**Hand-over after the customer visit: spin rinse dryer for 150 mm wafers**

The customer runs wet benches for 150 mm wafers. After each bath the wafers must be rinsed in deionized water and dried with hot nitrogen, one cassette at a time, without spots or added particles. They want a spin rinse dryer on a stand that rolls from bench to bench. We expect to sell 200 a year.

**Load and process**
- One SEMI E1 cassette with 25 wafers: 143 mm long, slots at 4.76 mm, 1.3 kg full. Its centre of mass lies 5 mm below the wafers' centre.
- Adjustable speed, up to at least 2,500 rpm. No wafer may leave its slot at any speed.
- Nitrogen at 70 °C or more; 150 wafers an hour.
- The rinse ends by time, or on a contact from their own resistivity monitor, which reads the drain water.

**Use**
- Loading opening centred 950 to 1,250 mm above the floor; door opens at least 150°.
- The door stays locked while anything turns, also if mains or nitrogen fail.
- Process settings covered in normal use, but reached from the front without tools.
- Valves, gas filter and heaters changed on site without cutting a wire.

**Place**
- At most 600 mm wide, 850 deep and 1,500 high, door shut, supply tubes not counted. At most 120 kg dry.
- It stands on a clean-room floor, not bolted down, and must not creep.
- If a water joint inside lets go, the whole rinse flow must reach the drain, not the floor.

**Connections**
- 120 V, 60 Hz, 15 A outlet; no more than 12 A continuous.
- Water: 9.53 mm tube, 1.7 to 2.1 bar, up to 9 l/min.
- Nitrogen: 9.53 mm tube, 2.1 to 2.4 bar, up to 180 l/min.
- Drain: 1-1/4 in hose, 31.75 mm inside.
- Lines are flushed now and then with dilute hydrogen peroxide.

---

**What the brief comes down to**

Three loads rule the design: unbalance at speed, water that must leave completely, and a door that must hold while the rotor turns. The rest is packing.

**Where the cassette sits**

1. *The cassette lies on the spin axis.* The alternative is a carousel with the cassette beside the axis. A bowl for it fits into 600 mm, but a single cassette of 1.3 kg at a radius of about 100 mm pulls with 1.3 × 0.1 × 262² = 8.9 kN at 2,500 rpm. It would need a second cassette, a dummy or a fixed counterweight just as heavy. On the axis, only a small offset remains, and the rotor can be balanced for it.

2. *The wafers sit 2.5 mm below the axis.* Spin then presses them into the cassette as soon as it beats gravity: √(9.81 / 0.0025) = 63 rad/s, or 600 rpm. Below that, at rinsing speed, two retainer bars catch them, 1.2 mm from the wafer edge.

3. *The rotor is balanced with a full cassette.* The load's centre is 7.5 mm below the axis, so the rotor carries 1,300 × 7.5 = 9,750 g mm the other way. The price is that it must not run fast when empty. The control is to judge the balance at low speed and stop the cycle.

4. *The axis tilts 10°, front high.* A level axis would leave water in the bowl and let the cassette creep toward the door. With the tilt, the 220 mm shell falls 38 mm to the rear, the cassette rests against the rotor's hub cap, and the door tends to stay shut. The opening is centred at 1,110 mm.

**Rotor and bowl**

5. The outermost cage rods reach 128 mm from the axis, so the rotor ring is 272 mm across. The bowl's bore is 292 mm, which leaves 10 mm to the shell and 7.7 mm to the nozzle tips, and lets the rotor out through the door after the hub cap and four bolts.

6. Rotor and bowl are 316L, welded and polished, because it stands deionized water and peroxide. The bowl's shell is 2 mm, its back 4 mm. A trough beside the lowest line skims off the water that the rotor drives round.

**Drive without particles**

7. *Belt drive, with the motor under the bowl.* A motor in line with the spindle would end about 745 mm behind the cabinet's front and leave 105 mm for drain and plumbing. It would also run at its rated 2,500 rpm, with no margin. Pulleys of 63 and 56 mm give 2,500 × 63/56 = 2,812 rpm. Under the bowl, the motor clears the heated shell by 219 − 149.5 − 57 = 12.5 mm with the belt in mid-adjustment, and by 2.5 mm at the inner end of its slots.

8. Belt, brushes and bearings shed particles, so two shaft seals stand between them and the wafers: a springless lip seal and a magnetic-fluid seal. Nitrogen flows between them through a 0.4 mm orifice.

**A door seal that grips, and a bolt behind it**

9. A latch with a solenoid would be one more mechanism beside the seal that the door needs anyway. Instead, an inflatable seal in the window's rim grips the bowl's bore. Vented, it stands 1.5 mm clear. The motor can run only with the door sensor, the seal's pressure switch and the nitrogen switch closed. A bistable valve and a check valve keep the seal blown up when mains or nitrogen fail, and a relay then brakes the motor on a resistor. But a split seal frees the door while the rotor turns, so the latch is needed after all: a spring-shut bolt, drawn by its solenoid only at standstill, with a switch that lets the motor run only when the bolt is home.

**Water, gas and heat**

10. Eight nozzles of 0.95 l/min make 7.6 l/min of water; eight of 18 l/min make 144 l/min of gas. That gas is 2.8 g/s, and 60 K of heating takes 2.8 × 1.04 × 60 = 175 W. A 375 W cartridge with thermostat has room to spare.

11. Four diaphragm valves share one PVDF block, so nothing slides in the fluid. At 2.1 bar a piston gives (36² − 10²) × π/4 × 0.21 = 197 N against 122 N of spring at full lift. Without pilot gas, the springs shut them.

12. The drain box holds a resistivity probe behind a 35 mm weir, so that its tip stays flooded during the rinse.

13. Under the plumbing lies a basin 20 mm high with a 26 mm outlet and its own hose. Over that outlet's rim, the 9 l/min of a burst joint stand 10 to 12 mm deep, for weir factors of 1.8 to 1.35, so walls of 12 mm would leave nothing to spare. The front wall stands 25 mm ahead of the pan above; close before the rubber mounts, it would leave 55 mm of the pan outside, and water could spill there.

14. Motor and supply, blankets and gas heater together would draw 5.4 + 4.8 + 3.1 = 13.3 A. The blankets therefore switch off while the motor takes over 2.5 A, which leaves about 10.8 A.

**Stand and cabinet**

15. The frame is welded mainly from 50 × 25 × 2 mm tube in 304, with white polypropylene panels. Bowl, drive and valves form one unit on four high-damping rubber mounts. The controller hangs behind the front panel, which tips out 16° after two latches are turned by hand.

**How it is made, at 200 a year**

- Frame: tube, sawn, drilled and TIG welded.
- Cabinet, tray, rear cover and drain box: routed polypropylene sheet, hot-gas welded. No moulds, so nearly all parts are flat plates with corners that a cutter can reach; the front panel is bent hot.
- Bowl: laser-cut sheet, rolled or bent, with turned rings where something must seal or centre.
- Brackets, pan and controller case: laser-cut and bent.
- Rotor, spindle, housing and pulleys: turned, with the fits finished in one holding where they must run true.
- Valve blocks and spray manifolds: milled PVDF.
- Door seal, diaphragms and valve tips: pressed in FKM between turned plates. These are the pieces that need moulds.
- Bought: motor, belt, bearings, shaft seals, cylinder, solenoids, heaters, filter, switches, probe, fittings, casters and latches.

**Order of assembly**

1. Weld the frame; fit casters, floor, tray and rubber mounts.
2. Hinge on the front panel with its finished controller.
3. On the bench, build the dryer unit: bowl, spindle, bracket, motor, belt, then heater and valves as one, then wiring. Lower it onto the mounts.
4. Fit drive plate and rotor through the mouth; hang the door.
5. Screw on the sides, then the rear cover.
6. Connect the supply tubes and test for leaks while the joints can still be reached. The shroud goes on last.

**Check against the brief**

| Target | Verdict |
|---|---|
| 2,500 rpm | To be tested: geared for 2,812 at the motor's rated speed, but a bending mode lies close above |
| Wafers stay in their slots | To be tested, above all near 600 rpm |
| 70 °C gas | To be tested; the heater is sized for 80 |
| 150 wafers an hour | To be tested; a planned cycle of 500 s plus 30 s for loading gives 170 |
| Spots and particles | To be tested |
| Rinse ends by time or on the monitor's contact | To be tested, the contact with their monitor; thumbwheels set the time, the probe is in the drain box, the contact's socket on the controller |
| Opening at 950 to 1,250 mm | Met: 1,110 |
| Door opens 150° | Met: 180° |
| Door locked while turning | Not met yet: the seal holds by friction and can split; to be tested with the bolt |
| Settings from the front, no tools | Met: thumbwheels and speed knobs lie behind the front panel, which opens by hand |
| Service without cutting wires | Met for valves, filter and gas heater; the bowl's heating blankets unplug too, but are glued on, so changing them is to be tested |
| 600 × 850 × 1,500 mm | Met: about 515 × 741 × 1,315 with the brake pedals swung out; the cabinet is 449 wide |
| 120 kg | Met by estimate: 100 kg |
| No creeping | To be tested |
| Leak reaches the drain | Not met yet: behind the basin's walls, 20 − 12 = 8 mm are left above the deepest water, and the pan above ends 25 mm inside the front one. It ends only 5 mm inside the rear one, where it needs a lip turned down into the basin, and the mounts' bolt holes through the tray still need seals; to be tested with both |
| 12 A | To be measured; about 10.8 worked out |
| Water and nitrogen flow | Met: 7.6 and 144 l/min at 2 bar for rinsing and drying; at the highest supply pressures about 7.8 and 144 × 3.4/3 = 163, with 4 more for the shaft purge. In the short nitrogen purge of the water nozzles, their wider orifices would pass about 144 × (1.2/0.9)² = 256 l/min; a 2 mm seat in the purge valve throttles it to about 144 × 2² / (8 × 0.9²) = 89 l/min |
| Tube and hose sizes | Met: 9.53 mm tubes, and 32 mm tails for the 31.75 mm hose; the leak basin needs a second drain hose of the same size |
| Flushing with dilute peroxide | To be tested, above all on the FKM of diaphragms, valve tips and seals |

Weak spots, and what must change:
- Top speed is 2,812/60 = 47 Hz. I estimate the unit's lowest bending mode, the motor rocking on its bracket, at only about 50 Hz. It must be measured before release, and the motor's free end stayed to the pan, stiffly enough to lift the mode well clear of 47 Hz. That stiffness has to be worked out, and a clamp that follows the belt's 20 mm of adjustment.
- The empty rotor would pull with 845 N at top speed, so safety there rests on the low-speed balance check. A vibration switch on the drive bracket must back it up and cut the motor by itself. Its trip level has to be found by trial, above the shake of a full cassette and below that of an empty rotor.
- The window is polycarbonate, because it also guards against the rotor, and acrylic bears less heat. It sits next to hot gas, so its temperature needs a long drying test.
- The door's bolt has to be designed: its place on the faceplate, its keeper on the door, and the wire to its solenoid, as all 28 poles of the umbilical are taken.

The model that follows lacks the motor stay, the vibration switch, the bolt, the pan's rear lip and the seals at the mounts' bolt holes. All five hold up its release.

design.py (build123d, millimetres) builds the pieces and their assembly, and ends with product, the parts list, where each made piece names the folder of its shop programs. Its other words: bodies: what moves as one, the first standing still; joins: how the copies of a body hold; joints: a tree, each at 0 in the pose drawn; stops: copies that meet at the end of a range; loops: pins that close a linkage; couples: gears, screws, belts and cables; springs: their two ends; order: each copy with the way it comes from, and how far; show: about six seconds of the product at work; along: threaded on before the wire is fixed; bends: pressed aside as the other moves; yearly: how many are made in a year; spec: the ratings, loads, sizes and flows of such a product; drives: what moves each axis; tools: tool points with their payload; harnesses: wires and cables with their ends, holds and runs, cut to length; tolerances: datums, sizes and fits that matter, by piece. Part 1 of 8:

FILE: design.py
"""Single-bowl spin rinse dryer for one cassette of 150 mm wafers, on its roll-around stand."""

import math

from build123d import *


# x runs to the right, y from the cabinet's front to the rear, z up. Sizes of the sprung dryer unit are
# x, v (up along the faceplate) and d (depth behind the faceplate), all from the bowl's axis.

CLEAR = {3: 3.4, 3.5: 3.9, 4: 4.5, 5: 5.5, 6: 6.6, 8: 9}
PRESS = 0.02  # a dowel's hole is reamed so much under size
G18, G14, G38, G12, G1, G114 = 9.7, 13.2, 16.7, 21, 33.2, 41.9  # ISO 228 pipe threads
PORT_SEAL, PORT_SEAL_DS = 1, {G18: 14, G14: 18, G38: 22, G12: 27}  # PTFE washers under their shoulders
PIPE_PITCH = {G18: 0.907, G14: 1.337, G38: 1.337, G12: 1.814, G1: 2.309, G114: 2.309}
PORT_DEPTH = {5: 7, G18: 12.5, G14: 15, G38: 16}

# Frame
TUBE_W, TUBE_H, TUBE_R = 50, 25, 3
TUBE_WALL = 2
FRAME_X, FRAME_Z = 212.5, 1284
BASE_Y, DEPTH, BASE_Z = 74, 705, 100
POST_Y0, POST_Y1 = 162, 632
TIE_Z = 627.5
VENT_D, RAIL_SLEEVE = 3, (20, 3.5)
RIVET_NUT_D, RIVET_NUT_L, RIVET_NUT_HOLE, RIVET_NUT_HEAD = 7, 9.5, 7.1, 9
PAD_W, PAD_T, CASTER_HOLES = 60, 8, 45
CASTER_YS = (150, 672)
WHEEL_D, WHEEL_W, CASTER_TRAIL, CASTER_PLATE_T, PEDAL_REACH = 50, 20, 22, 2.5, 62

# Cabinet
WALL, THIN = 12, 6
SIDE_Z, KNEE_Z, SIDE_R = 914, 557, 10
SIDE_SCREW_YS, SIDE_SCREW_ZS = (197, 597), (205, 506, 807)
FLOOR_SCREW_X = 150
DECK_Z, DECK_CUT_Y = 903, 90
TRAY_Z = 760
BASIN_X, BASIN_YS, BASIN_H, SPOUT_AT, SPOUT_BORE, SPOUT_L = 145, (90, 623), 20, (-72, 535), 26, 34
ELBOW_D, ELBOW_FLANGE, ELBOW_NUT, ELBOW_THREAD, ELBOW_NECK, ELBOW_DROP, ELBOW_REACH, ELBOW_HOLE = 38, (56, 5), (8, 50), 22, 42, 52, 30, 43  # the basin's outlet under the floor
JAMB_T, CURB_X, CURB_W, CURB_H, SILL_W = 15, 182, 5, 3, 12
KEEPER_W, KEEPER_H = 18, 60  # slot for the pawl
LEDGE_W, LEDGE_L, LEDGE_H = 25.5, 316, 38
LEDGE_LIP_W = 40
ROUTER_R = 3.5  # inside corners of routed plates
SHROUD_T, SHROUD_R, SHROUD_LIP = 10, 8, 5
SHROUD_SCREW_YS = (260, 534)
SHROUD_HOLE = (347, 909, 6)  # y, z, diameter
CUSHION_W, CUSHION_T, CUSHION_Y, CUSHION_Z = 78, 5, 588, 1221

# Rear cover and drain box
COVER_Z = 728
COVER_SCREWS_AT = ((1, 833), (-1, 833), (1, 1186))  # side, z
BAY_X, BAY_Z = -51, 1088
BAY_HOLE = (-61, 1106, 5)  # x, z, diameter
CAP_HOLE = (-120, 669, 50)  # x, y, diameter
LUG_X, LUG_L, LUG_H, LUG_T, LUG_HOLE = 175, 54, 31, 20, 6.5
TUBE_HOLE, CABLE_HOLE, EXHAUST_HOLE, HOSE_HOLE = (99, 947, 70), (-77, 947, 66), (-49, 1030, 40), (67, 864, 57)  # x, z, diameter
PATCH_W, PATCH_T = 66, 3
RIB_X, RIB_NOTCH_Z, RIB_NOTCH, RIB_NOTCH_DEPTH = -166, 800, 38, 48
SUMP_X0, SUMP_X1, SUMP_Z0, SUMP_Z1, SUMP_OUT = -60, 110, 768, 903, 66
OUTLET_X, NIPPLE_D, NIPPLE_BORE, NIPPLE_L, NIPPLE_THREAD = -29, 40, 26, 55, 18
UNION_L, UNION_TAIL, OUTLET_HOSE_L = 100, 32, 150
PROBE_Z = 803
PROBE_D, PROBE_L, WEIR_X, WEIR_H, WEIR_WEEP = 13, 85, -6, 35, 4
SCREEN, SCREEN_T, SCREEN_HOLE, SCREEN_PITCH, SCREEN_ROWS = (46, 58, 10), 1.5, 6, 7.5, (5, 6)

# Front panel
PANEL_X, PANEL_LEAN, PANEL_SWING = 210.5, 10, 16
PIANO_Y, PIANO_R, PIANO_T, KNUCKLES = 76, 4, 1.5, 33
PANEL_SET = 3  # outer face behind the hinge's axis
PIANO_SCREW_XS = (-180, -108, -36, 36, 108, 180)
LATCH_X, LATCH_Z, LATCH_W, LATCH_L, LATCH_DROP = 172, 840, 38, 84, 25
LATCH_CUT = (30, 78)
LATCH_BARREL, LATCH_BACK, LATCH_STEM_L = 26, 11, 54
LATCH_BRACKET_L, LATCH_BRACKET_T, LATCH_BRACKET_DROP, LATCH_SCREW_PITCH = 24, 1.5, 33, 11
LEVER_PIVOT, LEVER_LIFT = 1.5, 85
PAWL_Y, PAWL_T, PAWL_W, PAWL_REACH, PAWL_CRANK, PAWL_KNEES = 33, 3, 16, 38, 10, (12, 22)
STAY_X, STAY_T, STAY_W, STAY_PIN = 206, 2, 13, 6
STAY_Y, STAY_Z, STAY_RISE, STAY_OFF = 33, 612, 395, 12
STAY_BRACKET_W, STAY_BRACKET_L, STAY_BUSH_D, STAY_BUSH_L, STAY_PLAY = 26, 32, 12, 6.8, 0.25
PANEL_PILOT, PIANO_PILOT_DEPTH, STAY_PILOT, STAY_PILOT_DEPTH, STAY_BUSH_BORE = 2.6, 21.5, 3.2, 9, 4.3  # for the tapping screws

# Controller
CONTROL_Y, CONTROL_Z, CONTROL_W = 131, 694, 98
POCKET_X = 130
CASE_X, CASE_T, EAR_X, EAR_SCREW = 128, 2, 141, (136, 41)
CASE_H, RAIL_W, RAIL_THREAD, LID_T, LID_SCREW_X = 208, 10, 11, 1.5, 60
TIMER_SPAN, SPEED_SPAN, POWER_SPAN = (-125.5, -25.5), (-24.5, 75.5), (76.5, 125.5)
MODULE_SCREW_XS = (-108, -1, 106)
TIMER_XS, THUMB_Y, THUMB_CUT = (-106.5, -76, -45.5), -17.5, (26, 21)
DECADE_XS, DIGIT_WINDOW = (-8, 0, 8), (4.5, 7)
DIGIT_WHEEL_D, DIGIT_WHEEL_W, DIGIT_AXLE_D, DIGIT_AXLE_Z = 16, 5, 3, -6.5
STEP_LAMPS_AT, STEP_LAMP_D = ((-116.5, 27), *[(x, 4) for x in TIMER_XS]), 6.5
DISPLAY_AT, DISPLAY_CUT = (-76, 27), (51, 20)
KNOB_XS, KNOB_Y, KNOB_TURN, KNOB_TICKS, POT_BUSH = (-5, 26, 57), -15, 270, 7, 7
METER_AT, METER_CUT, METER_WINDOW, METER_TICKS = (26, 27), (43, 17), (39, 14), 16
METER_AXLE_Z, DIAL_R, POINTER_SWING = -36, 38, 46
ROCKER_X, ROCKER_YS, ROCKER_CUT, ROCKER_TILT = 101.5, (29, -22), (26, 16), 10
FUSE_XS, FUSE_Y, FUSE_D = (87, 116), 2, 12.5
BOARD_Z, BOARD_EDGE, STANDOFF_L = -175, 5, 8
SPEED_BOARD, RELAY_BOARD, LOGIC_BOARD, BOARD_XS = (84, 130), (68, 104), (88, 130), (10, 89, -79)
BOARD_FUSE_AT, BOARD_FUSE_PEG = (23, -8.25), 2.7  # the middle of the fuse holder on the relay board
LID_VENT, LID_VENT_PITCH, LID_VENTS, LID_VENT_DROPS = (22, 2.5), 12, 17, (30, 170)
THYRISTOR_XS, THYRISTOR_Y, TO247, TO247_HOLE, TO247_PITCH = (-22, 15), -14, (15.8, 5, 24), 18, 5.45
SINK, SINK_BASE, SINK_FINS, SINK_PINS = (30, 12, 38), 5, 6, ((-12.7, 6), (12.7, 6))
SUPPLY_AT, SUPPLY, SUPPLY_HOLES, SUPPLY_PITCH = (19, -105), (51, 78, 28), 55, 8
RESISTOR_X, RESISTOR, RESISTOR_HOLES = -60, (65, 47, 26), (35, 37)
SOCKET_AT, CORD_AT, EARTH_AT, BOND_AT, SOCKET_THREAD, SOCKET_L, SOCKET_CUP = (50, 12), (102, 12), (35, -170), (10, 22), 32, 20, (29, 28)
THUMB_L, DISPLAY_L, METER_L, STEP_LAMP_L, POT_L, ROCKER_L, FUSE_L, HEADER_H = 32, 24, 45, 12, 12, 28, 40, 6  # below the panel
MONITOR_AT = (-116, -4)

# Bowl and faceplate
AXIS_Y, AXIS_Z, TILT = 113.5, 1110, 10
FACE_X, FACE_V0, FACE_V1 = 175.5, -195, 175
FACE_T = 4
LAMPS_AT, LAMP_D = ((-155, 167.5), (-155, 151.5), (-155, 135.5), (-116, 167.5)), 8
BUTTON_X, BUTTON_V, BUTTON_D, BUTTON_TRAVEL = 146, -155, 19, 3
SENSOR_AT, SENSOR_D, SENSOR_HEAD = (156.5, 63), 5, 1
BOWL_R, RIM_R, RIM_OUT, RIM_D = 146, 149, 6, 20
SHELL_T, BOWL_D, BACK_T = 2, 240, 4
TROUGH_ARC = 27  # from the bowl's lowest line to the right
TROUGH_FALL, TROUGH_X, DRAIN_AT, DRAIN_L, DRAIN_WALL = 26, 79, (63, -154.5), 44, 1.5
HOSE_ID, HOSE_OD, HOSE_TAIL = 31.75, 41.3, 32  # 1-1/4 in PVC hose
HOSE_D0, HOSE_D1, CLIP_SET, STUB_GROOVE, STUB_GROOVE_PITCH = 252, 578, 16, (3, 0.5), 4.5
ADAPTER_D, ADAPTER_NECK, ADAPTER_END, ADAPTER_BORE, ADAPTER_PCD = 120, 80, 262, 38, 100
LIP_SEAL, LIP_GRIP, LIP_LEAD_IN = (35, 47, 7), 0.15, (32, 15)  # ISO 6194; the lead-in by its diameter and angle
SHAFT_PURGE_D, SHAFT_PURGE_THREAD, SHAFT_PURGE_X, RESTRICTOR_D = 5, 10, -40, 0.4
WATER_ANGLE, GAS_ANGLE = 60, 120  # one and eleven o'clock
SPRAY_W, SPRAY_D0, SPRAY_D1, SPRAY_H, SPRAY_BORE = 40, 32, 228, 22, 8
SEAT_R, PAD_THREAD, GASKET_T, GASKET_GAP, WASHER_T = 158, 8, 2, 1.7, 0.8
NOZZLES, NOZZLE_D0, NOZZLE_PITCH, NOZZLE_SLOT, NOZZLE_WINDOW, NOZZLE_THREAD = 8, 75, 18, 20, 26, 16
SPRAY_SCREW_X, SPRAY_SCREW_DS = 15, (48, 102, 156, 210)
BLANKET_ANGLES, BLANKET_ARC, BLANKET_L, BLANKET_T, BLANKET_D0 = (17, 238), 59, 197, 1.5, 32
THERMOSTAT, THERMOSTAT_DS, THERMOSTAT_NOTCH, BLANKET_OFF = (16, 9), (25, 55), (26, 16), 3  # a blanket's two cans, and their way through the saddle
SADDLE_D, SADDLE_T, SADDLE_X, SADDLE_V, SADDLE_HIP, SADDLE_HORN, SADDLE_RELIEF = 114, 6, 156, -35, -90, 32, 8

# Door
DOOR_D, DOOR_FLATS, DOOR_T, SIGHT_D, DOOR_EDGE, DOOR_SCREW, DOOR_SCREW_BORE, DOOR_SCREW_SINK = 318, 298, 20, 182, 3, 91, 6.5, 4
WINDOW_D, WINDOW_T, WINDOW_OUT = 287, 20, 9
GROOVE_R, GROOVE_W, GROOVE_LAND, SEAL_WALL = 137.5, 8, 4, 1.5
FEED_R, FEED_ANGLE, FEED_CHANNEL, SEAL_PORT_AT = 126, 213, 11, (-141, -93)
FEED_THREAD, FEED_DEPTH, SEAL_GRIP, SEAL_STROKE = 10, 13, 0.5, 1.5
HINGE_X, HINGE_W, HINGE_V, BLOCK_L, HINGE_PIN, DOOR_SWING = -164, 13, 70.5, 25, 4, 180
BUSH_D, BUSH_L, BUSH_FLANGE, BLOCK_THREAD = 7, 12, 1, 10.5
LEAF_T, LEAF_V, LEAF_X = 3, 69, 118
BAR_SCREW_VS, BAR_BEVEL = (-52, 0, 52), 2
LEAF_SCREWS_AT = ((-139, -54), (-128, -25), (-128, 25), (-139, 54))
HANDLE_SCREWS_AT = ((130, -48), (130, 0), (130, 48))
HANDLE_X, HANDLE_OUT = 149.5, 34
GRIP_X = 163  # the lip lies on the brake's die
DOOR_BEVEL = 2  # clears the handle's bend
POST_D, POST_L, POST_GAP, MAGNET = 8, 23, 2, (5, 3)
BUMPER_X, BUMPER_V = -171.5, 53
DOOR_BUMPER_R, DOOR_BUMPER_ANGLE = 148, 24  # behind the handle, they land on the bowl's rim

# Rotor
ROTOR_POSE = -12
ROTOR_D, RING_D0, RING_T, RING_BEVEL, PLATE_D0 = 272, 54, 8, (7, 2), 210
PLATE_T, HUB_D, HUB_T, HUB_PILOT = 6, 90, 16, 10
CAP_D, CAP_T = 33, 3.5
CAP_BORE, CAP_RECESS, CAP_GAP, CAP_THREAD, CAP_STEM, ROTOR_PCD = 30, 8, 0.5, 6, 8, 21
MOUTH = ((53, -102, 3.5), (62, -86, 3.5), (86, -86, 7), (86, -10, 3.5), (108, -5, 14), (108, 26, 40), (93, 62, 10), (97, 82, 3.5), (70, 83, 20), (46, 73, 25), (19, 78, 8), (11, 104, 10))  # half the opening for a 150 mm cassette
ROD_D, ROD_LEAD_IN, RODS_AT = 12, 4, ((87, -17), (58, -91), (92, 80))
KEEL_D, KEEL_AT = 8, (0, -108)
RETAINER_AT = (43, 83)
WAFER_D, WAFER_OFFSET, WAFER_GAP, CASSETTE_L = 150, 2.5, 1.2, 143  # SEMI E1 carrier
LOAD_KG, LOAD_OFFSET = 1.3, 7.5  # the rotor is balanced with a full PFA cassette whose centre of mass lies so far below the axis
RETAINER_D, RETAINER_NOSE, RETAINER_HEAD, RETAINER_PIN = 12, (10, 6), (16, 6.5), 6  # nose and head by diameter and length
BALANCE_D, BALANCE_R, BALANCE_STEP, BALANCE_HOLES = 14, 120, 7.4, 5
BALANCE_POCKET_AT, BALANCE_POCKET_DEPTHS = (52, 110), (6.8, 4.2)  # in the ring's back, where the tilt drains them; the left one offsets the trim screw
TRIM_AT, PLATE_TRIM_AT = (-120, 17), (0, 94)
BALANCE_FLAT_V, BALANCE_FLAT_T = -120.5, 1.5  # milled off the plate's back, open to the rim so that it holds no water

# Spindle and drive
PLATE_D, PLATE_FLANGE, PLATE_PLAY = 76, 10, 0.04
NOSE_D, NOSE_D0, DRIVE_PIN, DRIVE_PIN_D, DRIVE_SLOT, NOSE_SCREW_SINK, NOSE_THREAD = 20, 241, 5, 258, 7, (13.5, 8.2), 13
NOSE_SCREW, DRIVE_PIN_L = 8, 30
NOSE_RING, NOSE_RECESS, NOSE_GAP, RELIEF = (10, 1.5), (13, 0.7), 0.5, (2, 0.3)  # O-ring, its seat, gap at the nose's end; a grinding relief
MAG_SEAL, MAG_SEAL_D = (30, 52, 20), 266
BEARING, BEARING_DS = (25, 52, 15), (290, 361)  # 6205
BEARING_SEAT = BEARING[0] + 0.01  # held to js5, it lies within k6
HOUSING_D, HOUSING_FLANGE, HOUSING_BORE, HOUSING_SPIGOT, HOUSING_PCD, WAVE_H = 84, 10, 46, 57, 70, 4
SLEEVE_D, TAIL_D, TAIL_THREAD, SPINDLE_END = 31, 20, 16, 455
KEY_W, KEY_L, KEY_D, KEY_SINK, KEY_PLAY = 6, 40, 406, 3.5, 0.05  # DIN 6885, hubs D10
BRACKET_D, BRACKET_T, BRACKET_X0, BRACKET_X1, BRACKET_V, FOOT_X, FOOT_L = 380, 4, -162, 140, 182, 118, 34
BELT_D, BELT_W, BELT_H, BELT_TOP, BELT_FLANK, PULLEY_W = 402, 8.5, 6, 2, 17, 14  # ISO 4183 and 4184, section Z, 625 long
SPINDLE_PULLEY, MOTOR_PULLEY, BELT_CENTRES, MOTOR_ANGLE, BELT_TAKE_UP = 56, 63, 219, 251, 10
MOTOR_D, MOTOR_L, MOTOR_FLANGE, MOTOR_SPIGOT, MOTOR_PCD, MOTOR_SHAFT, MOTOR_SHAFT_L = 114, 225, 105, 70, 85, 14, 30  # IEC 71 B14
MOTOR_KEY, MOTOR_KEY_L, MOTOR_KEY_SINK, MOTOR_HUB = 5, 20, 3, (32, 10)
SLIDE_T, SLIDE_W, SLIDE_NOSE, SLIDE_EDGE, SLIDE_BOLT_XS, SHAFT_SLOT = 8, 108, (42, 38), 10, (10, -72), 22  # along the belt from the motor's axis
DISC_D0, DISC_D, DISC_T, NOTCHES, NOTCH = 414, 104, 1.5, 30, (4, 7)
CAM_D0, CAM_T, CAM_LOBE, CAM_LEVER, CAM_NOTCH, CAM_HUB, CAM_HUB_SHIFT = 422, 8, 31.5, 4.5, 1.5, 38, 4
CAM_WINDOW_R, CAM_WINDOW_W, CAM_WINDOW_ARC = 27, 20, 90
ROLLER_PIN, ROLLER_D, ROLLER_W = 5, 16, 5  # 625
STROKE, CLEVIS_L, CLEVIS_W, CLEVIS_H, CLEVIS_GAP, CLEVIS_THREAD, ROD_SHOULDER, ROD_THREAD = 25, 27, 16, 12, 7.1, 14, 31, 14
CYLINDER_BORE, CYLINDER_ROD, CYLINDER_W, CYLINDER_L, CYLINDER_HOLES = 32, 12, 45, 60, (46, 34)
TACH_V, TACH_W, TACH_L, TACH_T, TACH_LEG, TACH_HOLES, BOARD_T = 58, 36, 30, 2, 22, 28, 1.6
TACH_LEAD_AT, LEAD_HOLE_D, BARRIER, BARRIER_SLOT, BARRIER_PINS = (0, 55), 9.5, (6, 13, 10.5), (5, 8), (2.54, 10)
LOOM_AT, LOOM_D, SEAL_LINE_AT, SEAL_LINE_D, UMBILICAL_AT = (-137, 128), 25, (-142.5, 47), 6, (-108, -78)
BRACKET_STUD_AT, BOWL_STUD_AT, EARTH_NUT_H, EYELET_T = (-136, -122), (-108, -40), 3.2, 0.8
GUARD_T, GUARD_H, GUARD_POST, GUARD_POST_XS, GUARD_R, GUARD_TAPER, GUARD_X, GUARD_V = 1.5, 69, 75, (75, 160), 57.5, 4, -114, -240
GUARD_GAPS, GUARD_GAP_DEPTH = ((180, 15, 42), (225, -20, 42), (270 + GUARD_TAPER, 15, 22)), 46  # for tachometer and positioner: the rim, the middle along it, the width

# Chassis
MOUNT_X, MOUNT_YS, MOUNT_D, MOUNT_H, MOUNT_STUD = 100, (203, 591), 30, 20, 20
PAN_X, PAN_Y0, PAN_Y1, PAN_T, PAN_H = 131, 118, 615, 3, 30
PAN_WINDOW, PAN_WINDOW_AT = (70, 62), (-72, 415)  # the motor dips into it as the belt is taken up
HEAVY_WASHERS, FLOAT = {4: (4.3, 12, 1.6), 5: (5.3, 15, 2), 8: (8.4, 21, 4)}, 2  # DIN 7349, over holes that let a piece shift so far each way
BRACE_VS, BRACE_LIP, BRACE_EDGE, BRACE_BOLT_YS = (-198, -90), 28, 9, (490, 560)
FOOT_BOLT_XS, SADDLE_BOLT_XS, FOOT_BOLT_Y = (-106, 0, 106), (-45, 45), 464
PAN_STUD_AT, RAIL_STUD_X, STRAP_HOLE = (95, 545), 115, (155, 560, 12)  # x, y, diameter
JUNCTION_X, JUNCTION_L, JUNCTION_H, JUNCTION_T, JUNCTION_LIP, JUNCTION_SCREW_X = 125, 52, 100, 1.5, 18, 100
GLAND_XS = (-108, -70, 108)
STRIP, STRIP_HOLES, STRIP_Z, TERMINAL_COUNT, TERMINAL_PITCH = (90, 24, 34), 78, 24, 12, 5.2

# Valves and gas heater
TUBE_OD, TUBE_ID = 9.53, 6.35  # 3/8 in tube
CHECK_VALVE_L, REGULATOR_W, SWITCH_L, SEAL_SWITCH_L, SOLENOID_L, CUTOUT_L = 18, 14, 40, 30, 36, 16
FITTING_L, FITTING_GRIP, BARB_L, BARB_H, FILTER_L, REGULATOR_L = 26, 14, 11, 4.5, 64, 26
CONNECTOR_L, CONNECTOR_FLATS = 14, 11
VALVE_XS, VALVE_BLOCK, VALVE_LIFT = (-60, -20, 20, 60), (170, 56, 50), 3  # dry, bleed, purge, rinse
GALLERY_D, INLET_Z, OUTLET_Y, OUTLET_Z, WATER_OUT_X = 8, 20, 11, 39, 35
CHAMBER_D, SEAT_Z, SEAT_DS = 24, 34, (7, 1, 2, 7)  # the small seats throttle bleed and purge
DIAPHRAGM_T, DIAPHRAGM_GAP, DIAPHRAGM_ROOM, LEAK_HOLE = 1, 0.8, 4, 2
FOLD_RS, FOLD_H, FOLD_BEND = (7.5, 9.4, 11.2), 2.4, 0.7  # the convolution's inner foot, crest and outer foot; its height over the rim
BEAD_D, BEAD, BEAD_GROOVE = 30.5, (2, 2.5), (3.5, 2)  # width and height
HUB_BEAD, CUP_BORE, CUP_T = (9.5, 1.5), 12, 1  # the inner bead by diameter and width
POPPET_D, POPPET_SHOULDER, POPPET_SPIGOT, POPPET_SCREW, POPPET_THREAD = 13.5, 7, (6, 3.5), 3, 7
POPPET_NOSE, POPPET_TIP, TIP_SKIN = (9, 7, 4), (12, 7), 1.5  # head, waist and where they meet; diameter and length
PILOT_T, PILOT_FLOOR, PISTON_D, PISTON_T, STEM_D, VALVE_COVER_T, PILOT_THREAD, FEED_BARB_THREAD = 28, 12, 36, 9, 10, 10, 8.5, 6.5
STEM_RING, PISTON_RING, RING_STRETCH, PILOT_LEAD_IN = (7, 1.5), (33, 1.5), 0.35, 0.8
SPRING_D, SPRING_WIRE, SPRING_COILS, SPRING_FREE, SPRING_POCKETS = 18, 2, 3.5, 26.5, (6, 8)
VALVE_SCREW_XS, VALVE_SCREW_Y, VALVE_FOOT_AT = (-78, -40, 40, 78), 22, ((-60, -18), (-60, 18), (70, -18), (70, 18))
HEATER_D, HEATER_TAIL, HEATER_BORE, HEATER_D0, HEATER_D1, HEATER_EAR, HEATER_FLANGE_T, CUTOUT_D, JACKET_D0 = 32, 25, 12, 275, 445, 24, 3, 287, 298
CARTRIDGE, JACKET, NOSE_BORE, INLET_WALL, INLET_SOCKET, CUTOUT_FLAT, HEATER_END = (9.5, 150), (44, 78), 7, 1.24, 9.6, 18, 10
PILOTS, PILOT_PITCH, PILOT_BAR, PILOT_BAR_AT = 6, 21, (136, 25, 20), (-90, 90)
PILOT_FEED_Z, PILOT_OUT_Z, PILOT_OUT_Y = 8, 13, 6
BARB_TURNS, VALVE_BARB_TURNS = (0, 10, 20, 25, 0, 180, 90, 0), (-40, -55, -60, -60)  # six solenoids, their feed and the positioner; four valves

# Supply tubes, coiled behind the cover
COIL_AT, COIL_R, COIL_LEAN, COIL_ROLL = (-42, 789, 837), 184, 31, -5
TIE_ANGLES = (96, 128, 196)
BUNDLED = (*TIE_ANGLES[:2], 155, 180, TIE_ANGLES[2])
BUNDLE_R, BUNDLE_ANGLES = 5.9, (180, 60, 300)  # three laps bundled in a triangle
TIE_W, TIE_T, TIE_HEAD, TEE_TIE_SET, TEE_TIE_TURN, TEE_TIE_SPAN = 4, 1.2, 5, 21, 165, 22

# Cables
UMBILICAL_D, CORD_D, PROBE_LEAD_D, PILOT_HOSE_D, PLUG_D, PLUG_H = 13.5, 8.5, 5, 3, 30, 24
TIE_MOUNT_W, TIE_MOUNT_T, TIE_MOUNT_H = 19, 1.5, 4.5
FACE_TIES_AT = ((-163, -45), (-163, 45), (-160, 105), (163, -90), (163, 10))
BRACKET_TIES_AT, BACK_TIES_AT, VALVE_TIE_AT, TACH_TIE_AT = ((-122, -12), (-122, 55)), ((50, -85), (-20, -100)), (-52, 171), (-62, 15)
MOTOR_TIE_AT, CUTOUT_TIE_AT, CARTRIDGE_TIE_AT, PAIR_SET, PAIR_OFF = (-50, -88), (-92, 28), (-142, 168), 54, 12  # a plug pair lies so far from its tie and off the plate
DT_SOCKET, DT_PITCH, PA_SOCKET, PA_PITCH = (11.2, 16.2, 14), 4.4, (2.2, 5.5, 4.5), 2  # Deutsch DT04-2P; JST PA, less its poles
TIE_TAB_W, TIE_TAB_REACH = 9, 11
RAIL_TIE_AT = (226, 1268)
WALL_TIE_AT, FLOOR_TIE_AT = (12, -130), (-15, 26)  # in the controller


# ---------------------------------------------------------------- helpers

UP, DOWN, RIGHT, LEFT, REAR, FRONT = (0, 0, 1), (0, 0, -1), (1, 0, 0), (-1, 0, 0), (0, 1, 0), (0, -1, 0)
ON, UNDER = (Align.CENTER, Align.CENTER, Align.MIN), (Align.CENTER, Align.CENTER, Align.MAX)
SIDES = (-1, 1)
HERE = Location()


def sin(angle):
    return math.sin(math.radians(angle))


def cos(angle):
    return math.cos(math.radians(angle))


def tan(angle):
    return math.tan(math.radians(angle))


def polar(r, angle):
    return r * cos(angle), r * sin(angle)


def bolt_circle(d, start=45, count=4):
    return [polar(d / 2, start + k * 360 / count) for k in range(count)]


def seat(at, out=UP, across=None):
    """A place whose z points along out and whose x along across."""
    return Plane(origin=at, x_dir=across or (REAR if abs(tuple(out)[0]) == 1 else None if tuple(out)[0] else RIGHT), z_dir=out).location


def outline(points, plane=Plane.XY):
    """A closed sketch through corners (u, v) or (u, v, radius)."""
    points = list(points)
    if sum(a[0] * b[1] - a[1] * b[0] for a, b in zip(points, points[1:] + points[:1])) < 0:
        points.reverse()
    with BuildSketch(plane) as sketch:
        Polygon(*[p[:2] for p in points], align=None)
        for p in points:
            if len(p) == 3:
                fillet(sketch.vertices().sort_by_distance((p[0], p[1], 0))[0], p[2])
    return sketch.sketch


def steps(*rows, bore=0):
    """Half section of a turned piece from rows (diameter, from z, to z), rising in z."""
    rim = [p for d, z0, z1 in rows for p in ((d / 2, z0), (d / 2, z1))]
    return outline([(bore / 2, rows[0][1]), *rim, (bore / 2, rows[-1][2])], Plane.XZ)


def folded(line, t, plane, r=None):
    """Section of a sheet of thickness t, bent along a centre line with inside radius r."""
    r = r or t
    line = [Vector(p) for p in line]
    ways = [(b - a).normalized() for a, b in zip(line, line[1:])]
    faces = {1: [], -1: []}
    for p, a, b in zip(line, ways[:1] + ways, ways + ways[-1:]):
        mitre = Vector(-a.Y - b.Y, a.X + b.X) / (1 + a.dot(b))
        for side, face in faces.items():
            q, turn = p + mitre * (side * t / 2), a.cross(b).Z * side
            face.append((q.X, q.Y) if abs(turn) < 1e-9 else (q.X, q.Y, r if turn > 0 else r + t))
    return outline(faces[1] + faces[-1][::-1], plane)


def drill(seats, d, depth, place=HERE):
    """Holes from each seat down its axis, in the piece that stands at place."""
    with Locations(*[place.inverse() * s for s in seats]):
        Cylinder(d / 2, depth, align=UNDER, mode=Mode.SUBTRACT)


def countersink(seats, size, depth, place=HERE):
    """Clearance holes with the seat of an ISO 10642 head."""
    with Locations(*[place.inverse() * s for s in seats]):
        Cone(size / 2, 1.12 * size, 0.62 * size, align=UNDER, mode=Mode.SUBTRACT)
    drill(seats, CLEAR.get(size, size + 0.4), depth, place)


def disc(d, z0, z1, at=(0, 0), mode=Mode.ADD):
    with Locations((*at, z0)):
        Cylinder(d / 2, z1 - z0, align=ON, mode=mode)


def block(w, h, z0, z1, at=(0, 0), r=0, mode=Mode.ADD):
    with BuildSketch(Plane((*at, z0))) as sketch:
        RectangleRounded(w, h, r) if r else Rectangle(w, h)
    extrude(sketch.sketch, amount=z1 - z0, mode=mode)


def hexagon(flats, z0, z1, mode=Mode.ADD):
    with BuildSketch(Plane.XY.offset(z0)) as sketch:
        RegularPolygon(flats / 2, 6, major_radius=False)
    extrude(sketch.sketch, amount=z1 - z0, mode=mode)


def slot(length, width, plane=Plane.XY, angle=0):
    with BuildSketch(plane) as sketch:
        SlotOverall(length, width, rotation=angle)
    return sketch.sketch


def rims(part, d, *zs):
    """The circular edges of that diameter at those heights."""
    return [e for e in part.edges().filter_by(GeomType.CIRCLE) if abs(e.radius - d / 2) < 1e-3 and any(abs(e.arc_center.Z - z) < 1e-3 for z in zs)]


def ring_groove(ring, z):
    """For an O-ring (bore, cord) on a shaft."""
    bore, cord = ring
    revolve(steps((bore + 3 * cord, z - 0.7 * cord, z + 0.7 * cord), bore=bore + RING_STRETCH), Axis.Z, mode=Mode.SUBTRACT)


def frame_tube(length, mitres=(False, False), wide=TUBE_W):
    """Rectangular tube along z; its long side is -x."""
    block(wide, TUBE_H, 0, length, r=TUBE_R)
    block(wide - 2 * TUBE_WALL, TUBE_H - 2 * TUBE_WALL, 0, length, r=TUBE_R - TUBE_WALL, mode=Mode.SUBTRACT)
    for mitre, z, way in zip(mitres, (0, length), (1, -1)):
        if mitre:
            split(bisect_by=Plane((-wide / 2, 0, z), z_dir=(-1, 0, way)))


def rivet_holes(seats, place):
    """Through one wall of a tube, countersunk for flush rivet nuts."""
    with Locations(*[place.inverse() * s for s in seats]):
        Cone(RIVET_NUT_D / 2, RIVET_NUT_HEAD / 2, (RIVET_NUT_HEAD - RIVET_NUT_D) / 2, align=UNDER, mode=Mode.SUBTRACT)
    drill(seats, RIVET_NUT_HOLE, TUBE_WALL, place)


# ---------------------------------------------------------------- places

SIDE_X, INNER_X, POST_X = FRAME_X + WALL, FRAME_X - TUBE_H, FRAME_X - TUBE_H / 2
POST_YS = (POST_Y0 + TUBE_W / 2, POST_Y1 - TUBE_W / 2)
BASE_MID, FLOOR_Z = BASE_Z - TUBE_H / 2, BASE_Z + THIN
BASE_SIDES = [seat((s * (SIDE_X - TUBE_W / 2), BASE_Y, BASE_MID), REAR, (-s, 0, 0)) for s in SIDES]
BASE_FRONT = seat((-SIDE_X, BASE_Y + TUBE_W / 2, BASE_MID), RIGHT, REAR)
BASE_REAR = seat((-SIDE_X, DEPTH - TUBE_W / 2, BASE_MID), RIGHT, FRONT)
FRONT_POSTS = [seat((s * POST_X, POST_YS[0], BASE_Z), UP, REAR) for s in SIDES]
REAR_POSTS = [seat((s * POST_X, POST_YS[1], BASE_Z), UP, FRONT) for s in SIDES]
TOP_RAILS = [seat((s * POST_X, POST_Y0, FRAME_Z - TUBE_W / 2), REAR, DOWN) for s in SIDES]
TRAY_RAILS = [seat((-INNER_X, y, TRAY_Z - THIN - TUBE_H / 2), RIGHT, way) for y, way in zip(POST_YS, (REAR, FRONT))]
FRAME_TIE = seat((-INNER_X, POST_Y0 + TUBE_W - TUBE_H / 2, TIE_Z), RIGHT)
CASTER_H = BASE_Z - TUBE_H - PAD_T
CASTERS = [Pos(s * (SIDE_X - PAD_W / 2), y, CASTER_H) * Rot(0, 0, turn) for y, turn in zip(CASTER_YS, (0, 180)) for s in SIDES]
AXLE = seat((0, CASTER_TRAIL, WHEEL_D / 2 - CASTER_H), RIGHT)
CASTER_SEATS = [seat((a * CASTER_HOLES / 2, b * CASTER_HOLES / 2, -CASTER_PLATE_T), DOWN) for a in SIDES for b in SIDES]

BOWL = Pos(0, AXIS_Y, AXIS_Z) * Rot(90 - TILT, 0, 0)


def fore(x, v, d):
    """A place in the dryer unit that faces the operator."""
    return BOWL * Pos(x, v, -d)


def aft(x, v, d):
    """A place in the dryer unit that faces the rear; its x runs to the left."""
    return fore(x, v, d) * Rot(0, 180, 0)


def shroud_front(z):
    return AXIS_Y - SHROUD_LIP / cos(TILT) + (z - AXIS_Z) * tan(TILT)


SHROUD_X = FRAME_X - LEDGE_W
FLOOR = Pos(0, BASE_Y, BASE_Z)
FLOOR_SCREWS = [Pos(s * FLOOR_SCREW_X, DEPTH - TUBE_W / 2, FLOOR_Z) for s in SIDES]
SIDE_PANELS = [seat((s * FRAME_X, 0, BASE_Z), RIGHT) for s in SIDES]
SIDE_SCREWS = [seat((s * SIDE_X, y, z), (s, 0, 0)) for s in SIDES for y in SIDE_SCREW_YS for z in SIDE_SCREW_ZS]
LEDGES, LEDGE_LIPS = [[Pos(s * (FRAME_X - wide / 2), (POST_Y0 + POST_Y1) / 2, DECK_Z - drop) for s in SIDES] for wide, drop in ((LEDGE_W, LEDGE_H), (LEDGE_LIP_W, LEDGE_H + WALL))]
SHROUD_SCREWS = [seat((s * SIDE_X, y, DECK_Z - LEDGE_H / 2), (s, 0, 0)) for s in SIDES for y in SHROUD_SCREW_YS]
SHROUD_SIDES = [seat((x, shroud_front(DECK_Z), DECK_Z), RIGHT) for x in (-SHROUD_X, SHROUD_X - SHROUD_T)]
SHROUD_TOP = Pos(0, shroud_front(FRAME_Z), FRAME_Z)
TRAY = Pos(0, WALL, TRAY_Z - THIN)
CURBS = [Pos(s * CURB_X, WALL, TRAY_Z) for s in SIDES]
BASIN_SIDES, BASIN_ENDS = [Pos(s * BASIN_X, sum(BASIN_YS) / 2, TRAY_Z) for s in SIDES], [Pos(0, y, TRAY_Z) * Rot(0, 0, 90) for y in BASIN_YS]
SPOUT = seat((*SPOUT_AT, TRAY_Z - THIN), DOWN)
LEAK_ELBOW = Pos(*SPOUT_AT, BASE_Z)
ELBOW_OUTLET = seat((0, ELBOW_REACH, -ELBOW_DROP), REAR)
LEAK_HOSE = SPOUT * Pos(0, 0, SPOUT_L - UNION_TAIL)
LEAK_HOSE_L = LEAK_HOSE.position.Z - BASE_Z - ELBOW_NECK
SLEEVE_BORE = RAIL_SLEEVE[0] - 2 * RAIL_SLEEVE[1]
JAMBS = [seat((x, WALL, TRAY_Z), RIGHT) for x in (-FRAME_X, FRAME_X - JAMB_T)]
DECK = Pos(0, WALL, DECK_Z - WALL)
SILL = Pos(0, shroud_front(DECK_Z + SILL_W) + SILL_W / 2, DECK_Z)

COVER_Y, CAP_Z, SUMP_Y = POST_Y1 + THIN, FRAME_Z - THIN, POST_Y1 + THIN + (SUMP_OUT - THIN) / 2
REAR_PLATE = seat((0, COVER_Y, COVER_Z), FRONT)
COVER_SCREWS = [seat((s * POST_X, COVER_Y, z), REAR) for s, z in COVER_SCREWS_AT]
FLOOR_NUTS, SIDE_NUTS, COVER_NUTS = [[s * Pos(0, 0, -t) for s in screws] for screws, t in ((FLOOR_SCREWS, THIN), (SIDE_SCREWS, WALL), (COVER_SCREWS, THIN))]
BOTH_WALLS = (HERE, seat((0, 0, -TUBE_H), DOWN))  # so that an upright serves on either side
FRONT_POST_HOLES = [nut * wall for nut in SIDE_NUTS[:3] for wall in BOTH_WALLS]
REAR_POST_HOLES = [nut * wall for nut in SIDE_NUTS[-3:] for wall in BOTH_WALLS] + COVER_NUTS[::2]
CHEEKS = [seat((x, COVER_Y, COVER_Z), RIGHT) for x in (-FRAME_X, FRAME_X - THIN)]
REAR_CAP = Pos(0, POST_Y1, CAP_Z)
LUGS = [seat((s * LUG_X - LUG_T / 2, POST_Y1 + 2, FRAME_Z), RIGHT) for s in SIDES]
BAY_BACK = seat((THIN - FRAME_X, DEPTH, BAY_Z), FRONT)
SUMP_SIDES = [seat((x, COVER_Y, SUMP_Z0), RIGHT) for x in (SUMP_X0, SUMP_X1 - THIN)]
SUMP_FLOOR = Pos(SUMP_X0 + THIN, COVER_Y, SUMP_Z0)
WEIR = seat((WEIR_X, COVER_Y, SUMP_Z0 + WALL), RIGHT)
OUTLET = seat((OUTLET_X, SUMP_Y, SUMP_Z0), DOWN)
UNION = OUTLET * Pos(0, 0, NIPPLE_L)
PROBE = seat((SUMP_X0, SUMP_Y + THIN, PROBE_Z), LEFT)

PIANO = Pos(0, PIANO_Y, FLOOR_Z + PIANO_R)
KICK = PIANO * Rot(PANEL_LEAN, 0, 0)  # z runs up the panel's lower part
PIANO_PANEL_SCREWS = [KICK * seat((x, PANEL_SET + WALL / 2, PIANO_R - PIANO_T), DOWN) for x in PIANO_SCREW_XS]
PIANO_BASE_SCREWS = [Pos(x, BASE_Y + TUBE_W / 2, FLOOR_Z + PIANO_T) for x in PIANO_SCREW_XS]
PIANO_NUTS = [s * Pos(0, 0, -PIANO_T - THIN) for s in PIANO_BASE_SCREWS]
LATCHES = [seat((s * LATCH_X, 0, LATCH_Z), FRONT) for s in SIDES]
LATCH_BRACKET = Pos(0, -LATCH_BRACKET_DROP, -WALL - LATCH_BACK)
LATCH_SEATS = [seat((0, s * LATCH_SCREW_PITCH / 2, 0), DOWN) for s in SIDES]
PAWLS = [latch * Pos(0, 0, -PAWL_Y - PAWL_CRANK - PAWL_T) * Rot(0, 0, turn) for latch, turn in zip(LATCHES, (180, 0))]
STAY_BRACKETS = [KICK * seat((s * (STAY_X - STAY_PLAY), PANEL_SET + WALL, STAY_RISE), REAR, (-s, 0, 0)) for s in SIDES]
STAY_SEATS = [Pos(STAY_BRACKET_W - 8, s * (STAY_BRACKET_L / 2 - 6), STAY_T) for s in SIDES]
STAY_FOOT, STAY_OPEN = [(KICK * Rot(swing, 0, 0) * Pos(0, PANEL_SET + WALL + STAY_OFF, STAY_RISE)).position for swing in (0, PANEL_SWING)]
STAY_HEAD = Vector(0, STAY_Y, STAY_Z)
STAY_WAY = (STAY_HEAD - STAY_FOOT).normalized()
STAYS = [seat(STAY_FOOT + Vector(x, 0, 0), RIGHT, STAY_WAY) for x in (-STAY_X - STAY_T, STAY_X)]
STAY_PIVOTS = [seat(STAY_FOOT + Vector(s * (STAY_X - STAY_PLAY), 0, 0), (s, 0, 0)) for s in SIDES]
STAY_GUIDES = [seat(STAY_HEAD + Vector(s * FRAME_X, 0, 0), (-s, 0, 0)) for s in SIDES]

CONTROL = Pos(0, CONTROL_Y, CONTROL_Z)
POCKET_Z1, POCKET_Z0 = CONTROL_Z - CASE_T, CONTROL_Z - CASE_H - WALL - 4
POCKET_SIDES = [seat((x, WALL, POCKET_Z1), RIGHT) for x in (-POCKET_X - WALL, POCKET_X)]
RAIL_X, RAIL_Y = CASE_X - CASE_T, CONTROL_W / 2 - LID_T - RAIL_W / 2
RAIL_ZS = (-CASE_T - RAIL_W / 2, 2 * CASE_T + RAIL_W - CASE_H)
CASE_RAILS = [CONTROL * Pos(0, s * RAIL_Y, z) for z in RAIL_ZS for s in SIDES]
RAIL_SCREWS = [rail * seat((s * CASE_X, 0, 0), (s, 0, 0)) for s in SIDES for rail in CASE_RAILS]
CASE_LIDS = [CONTROL * seat((0, s * (CONTROL_W / 2 - LID_T), -CASE_T), (0, s, 0), (-s, 0, 0)) for s in SIDES]
LID_SCREWS = [CONTROL * seat((a * LID_SCREW_X, s * CONTROL_W / 2, z), (0, s, 0)) for s in SIDES for a in SIDES for z in RAIL_ZS]
EAR_SCREWS = [CONTROL * Pos(a * EAR_SCREW[0], b * EAR_SCREW[1], 0) for a in SIDES for b in SIDES]
MODULE_SCREWS = [CONTROL * Pos(x, -RAIL_Y, 0) for x in MODULE_SCREW_XS]
THUMBWHEELS = [CONTROL * Pos(x, THUMB_Y) for x in TIMER_XS]
DIGIT_SEATS = [seat((x, 0, DIGIT_AXLE_Z), RIGHT) for x in DECADE_XS]
METER, METER_AXLE = CONTROL * Pos(METER_AT), seat((0, 0, METER_AXLE_Z), REAR, UP)  # the axle's x points to the middle of the dial
KNOBS = [CONTROL * Pos(x, KNOB_Y, 0) for x in KNOB_XS]
ROCKERS = [CONTROL * Pos(ROCKER_X, y, 0) for y in ROCKER_YS]


def board_holes(size):
    return [Pos(a * (size[0] / 2 - BOARD_EDGE), b * (size[1] / 2 - BOARD_EDGE), BOARD_T) for a in SIDES for b in SIDES]


BOARD_SIZES = (SPEED_BOARD, RELAY_BOARD, LOGIC_BOARD)
BOARDS = [CONTROL * seat((x, STANDOFF_L - CONTROL_W / 2, BOARD_Z + high / 2), REAR, LEFT) for x, (_, high) in zip(BOARD_XS, BOARD_SIZES)]
BOARD_SCREWS = [board * hole for board, size in zip(BOARDS, BOARD_SIZES) for hole in board_holes(size)]
THYRISTORS = [BOARDS[0] * Pos(x, THYRISTOR_Y, BOARD_T) for x in THYRISTOR_XS]
THYRISTOR_SEAT = seat((0, -TO247[1] / 2, TO247_HOLE), FRONT)
POWER_SUPPLY = CONTROL * seat((-RAIL_X, *SUPPLY_AT), RIGHT, FRONT)  # its terminals point down
SUPPLY_SEATS = [seat((0, s * SUPPLY_HOLES / 2, -CASE_T), DOWN) for s in SIDES]
CASE_SOCKET, CORD_GLAND, BOND_STUD = [CONTROL * seat((*p, -CASE_H), DOWN) for p in (SOCKET_AT, CORD_AT, BOND_AT)]
CASE_STUD = CONTROL * seat((CASE_X, *EARTH_AT), RIGHT)
MONITOR_SOCKET = CONTROL * seat((*MONITOR_AT, -CASE_H), DOWN)
BRAKE_RESISTOR = CONTROL * Pos(RESISTOR_X, 0, CASE_T - CASE_H)
RESISTOR_SEATS = [seat((s * RESISTOR_HOLES[0] / 2, s * RESISTOR_HOLES[1] / 2, -CASE_T), DOWN) for s in SIDES]

SHELL_R = BOWL_R + SHELL_T
LAMPS = [fore(x, v, 0) for x, v in LAMPS_AT]
BUTTONS = [fore(s * BUTTON_X, BUTTON_V, 0) for s in SIDES]
TROUGH_V = DRAIN_AT[1] - HOSE_TAIL / 2 + DRAIN_WALL  # its floor is level with the drain's bore
SHAFT_PURGE = seat((0, ADAPTER_D / 2, (BACK_T + ADAPTER_END - BOWL_D) / 2), REAR)  # feeds nitrogen to the room between the two shaft seals
SPRAY_SEATS = [BOWL * Rot(0, 0, a) * seat((SEAT_R, 0, -SPRAY_D0), RIGHT, FRONT) for a in (WATER_ANGLE, GAS_ANGLE)]  # z points outward, y to the rear
SPRAY_L, SPRAY_R = SPRAY_D1 - SPRAY_D0, SEAT_R + GASKET_GAP + SPRAY_H / 2
MANIFOLDS = [pad * Pos(0, 0, GASKET_GAP) for pad in SPRAY_SEATS]
SPRAY_PORT = seat((0, SPRAY_L, SPRAY_H / 2), REAR)
SPRAY_GALLERY = SPRAY_D1 - NOZZLE_D0 + 7

NOZZLE_SEATS = [Pos(0, NOZZLE_D0 - SPRAY_D0 + k * NOZZLE_PITCH, 0) for k in range(NOZZLES)]
SPRAY_SCREW_SEATS = [Pos(s * SPRAY_SCREW_X, d - SPRAY_D0, 0) for d in SPRAY_SCREW_DS for s in SIDES]
WATER_AT, GAS_AT = polar(SPRAY_R, WATER_ANGLE), polar(SPRAY_R, GAS_ANGLE)
FLIP = Rot(180, 0, 0)

DOOR_IN = WINDOW_OUT + LEAF_T
HINGE_OUT = DOOR_IN + HINGE_W / 2
HINGE = fore(HINGE_X, 0, -HINGE_OUT) * Rot(-90, 0, 0)  # z runs up the hinge
HINGE_BLOCKS = [fore(HINGE_X, s * (HINGE_V + HINGE_W / 2), 0) for s in SIDES]
DOOR_RING, WINDOW = fore(0, 0, -DOOR_IN), fore(0, 0, -WINDOW_OUT)
DOOR_SCREWS = [fore(a * DOOR_SCREW, b * DOOR_SCREW, -DOOR_IN - DOOR_T) for a in SIDES for b in SIDES]
BAR_SCREWS = [aft(HINGE_X, v, -WINDOW_OUT) for v in BAR_SCREW_VS]
LEAF_SCREWS = [aft(x, v, -WINDOW_OUT) for x, v in LEAF_SCREWS_AT]
HANDLE_SCREWS = [aft(x, v, -WINDOW_OUT) for x, v in HANDLE_SCREWS_AT]
LEAF, HANDLE = fore(HINGE_X, 0, -WINDOW_OUT), fore(LEAF_X, 0, -WINDOW_OUT)
SEAL_FEED = WINDOW * Rot(0, 0, FEED_ANGLE) * Pos(FEED_R, 0, 0)
GROOVE_FEED = Rot(0, 0, FEED_ANGLE) * seat((GROOVE_R, 0, -FEED_DEPTH), RIGHT)
SEAL_PORT = fore(*SEAL_PORT_AT, 0) * Rot(0, 0, FEED_ANGLE)

ROTOR = BOWL * Rot(0, 0, ROTOR_POSE)


def spun(d):
    """A place on the turning axis that faces the rear."""
    return ROTOR * Pos(0, 0, -d) * Rot(0, 180, 0)


RODS = [seat((s * x, v, 0), UP, (-s * x, -v, 0)) for x, v in RODS_AT for s in SIDES]  # x points to the axis
BALANCE_AT = [polar(BALANCE_R, 90 + (k - BALANCE_HOLES // 2) * BALANCE_STEP) for k in range(BALANCE_HOLES)]
RETAINER_ANGLE = math.degrees(math.atan2(RETAINER_AT[1] + WAFER_OFFSET, RETAINER_AT[0]))
RETAINER_R = (WAFER_D + RETAINER_D) / 2 + WAFER_GAP
RETAINER_DROP = math.hypot(RETAINER_AT[0], RETAINER_AT[1] + WAFER_OFFSET) - RETAINER_R
RETAINERS = [Pos(0, -WAFER_OFFSET, 0) * Rot(0, 0, a) * Pos(RETAINER_R, 0, 0) for a in (RETAINER_ANGLE, 180 - RETAINER_ANGLE)]
RETAINER_POSTS = [place * Pos(RETAINER_DROP, 0, 0) for place in RETAINERS]
CAGE_L, DRIVE_D0 = PLATE_D0 + PLATE_T - RING_D0, PLATE_D0 + HUB_T
DRIVE_PIN_SEAT = seat((0, NOSE_D / 2, DRIVE_PIN_D - NOSE_D0), REAR)
MOTOR_AT = polar(BELT_CENTRES, MOTOR_ANGLE)
MOTOR, MOTOR_SHEAVE = [aft(*MOTOR_AT, d) * Rot(0, 0, -MOTOR_ANGLE) for d in (BRACKET_D - SLIDE_T, BELT_D)]
BRACKET_REAR = BRACKET_D + BRACKET_T
BRACKET, SADDLE = fore(0, 0, BRACKET_D), fore(0, 0, SADDLE_D)
FLANGE_SCREWS = [aft(*p, ADAPTER_END + HOUSING_FLANGE) for p in bolt_circle(ADAPTER_PCD)]
HOUSING_SCREWS = [aft(*p, BRACKET_REAR) for p in bolt_circle(HOUSING_PCD)]
SLIDE = fore(*MOTOR_AT, BRACKET_D) * Rot(0, 0, MOTOR_ANGLE)  # x runs away from the spindle
MOTOR_SEATS = [seat((*p, 0), DOWN) for p in bolt_circle(MOTOR_PCD)]
SLIDE_SEATS = [seat((x, s * (SLIDE_W / 2 - SLIDE_EDGE), -BRACKET_T), DOWN) for x in SLIDE_BOLT_XS for s in SIDES]
MOTOR_KEY_Z = MOTOR_SHAFT_L - MOTOR_KEY_L / 2 - 4
PULLEY_SCREW = seat((0, MOTOR_SHAFT / 2 - MOTOR_KEY_SINK + MOTOR_KEY + 6, -(PULLEY_W + MOTOR_HUB[1]) / 2), REAR)
CAM_MID = CAM_D0 + CAM_T / 2
GUARD = fore(0, 0, BRACKET_REAR + GUARD_POST + GUARD_T) * Rot(0, 0, MOTOR_ANGLE)  # x runs to the motor
GUARD_SEATS = [seat((x, 0, 0), DOWN) for x in GUARD_POST_XS]
GUARD_POSTS = [GUARD * s * Pos(0, 0, -GUARD_T - GUARD_POST) for s in GUARD_SEATS]
ROLLER_R = CAM_LOBE - CAM_LEVER - CAM_NOTCH + ROLLER_D / 2  # of its centre, in the notch
ROLLER = aft(-ROLLER_R - STROKE, 0, CAM_MID)
CYLINDER = ROLLER * Pos(ROD_SHOULDER + 4 + CYLINDER_L / 2, 0, 0)
CYLINDER_SEATS = [Pos(s * CYLINDER_HOLES[0] / 2, s * CYLINDER_HOLES[1] / 2, CYLINDER_W / 2) for s in SIDES]
CYLINDER_PORT = seat((CYLINDER_L / 2 - 8, -CYLINDER_W / 2, 0), FRONT)
TACH_BOARD = fore(0, TACH_V + BOARD_T, DISC_D0 + DISC_T / 2) * Rot(90, 0, 0)  # its parts face the disc
TACH_STANDOFFS = [TACH_BOARD * Pos(s * TACH_HOLES / 2, 0, -STANDOFF_L) for s in SIDES]
TACH_BRACKET = aft(0, TACH_V + BOARD_T + STANDOFF_L - TACH_T, BRACKET_REAR)
TACH_SCREWS = [TACH_BRACKET * Pos(s * 9, TACH_LEG - 7, TACH_T) for s in SIDES]

PAN_Z = TRAY_Z + MOUNT_H
PAN, PAN_TOP = Pos(0, PAN_Y0, PAN_Z), PAN_Z + PAN_T
MOUNTS = [Pos(s * MOUNT_X, y, TRAY_Z) for y in MOUNT_YS for s in SIDES]
MOUNT_BOLTS = [mount * seat((0, 0, -THIN - TUBE_H), DOWN) for mount in MOUNTS]
MOUNT_NUTS = [mount * Pos(0, 0, MOUNT_H + PAN_T + foot) for mount, foot in zip(MOUNTS, (SADDLE_T, SADDLE_T, 0, 0))]
SADDLE_BOLTS = [seat((x, MOUNT_YS[0], PAN_Z), DOWN) for x in SADDLE_BOLT_XS]
FOOT_BOLTS = [seat((x, FOOT_BOLT_Y, PAN_Z), DOWN) for x in FOOT_BOLT_XS]
BRACES = [fore(x, 0, BRACKET_REAR) for x in (-PAN_X - PAN_T, PAN_X)]
BRACE_SEATS = [seat((BRACE_EDGE - BRACE_LIP, v - s * BRACE_EDGE, -PAN_T), DOWN) for s, v in zip(SIDES, BRACE_VS)]
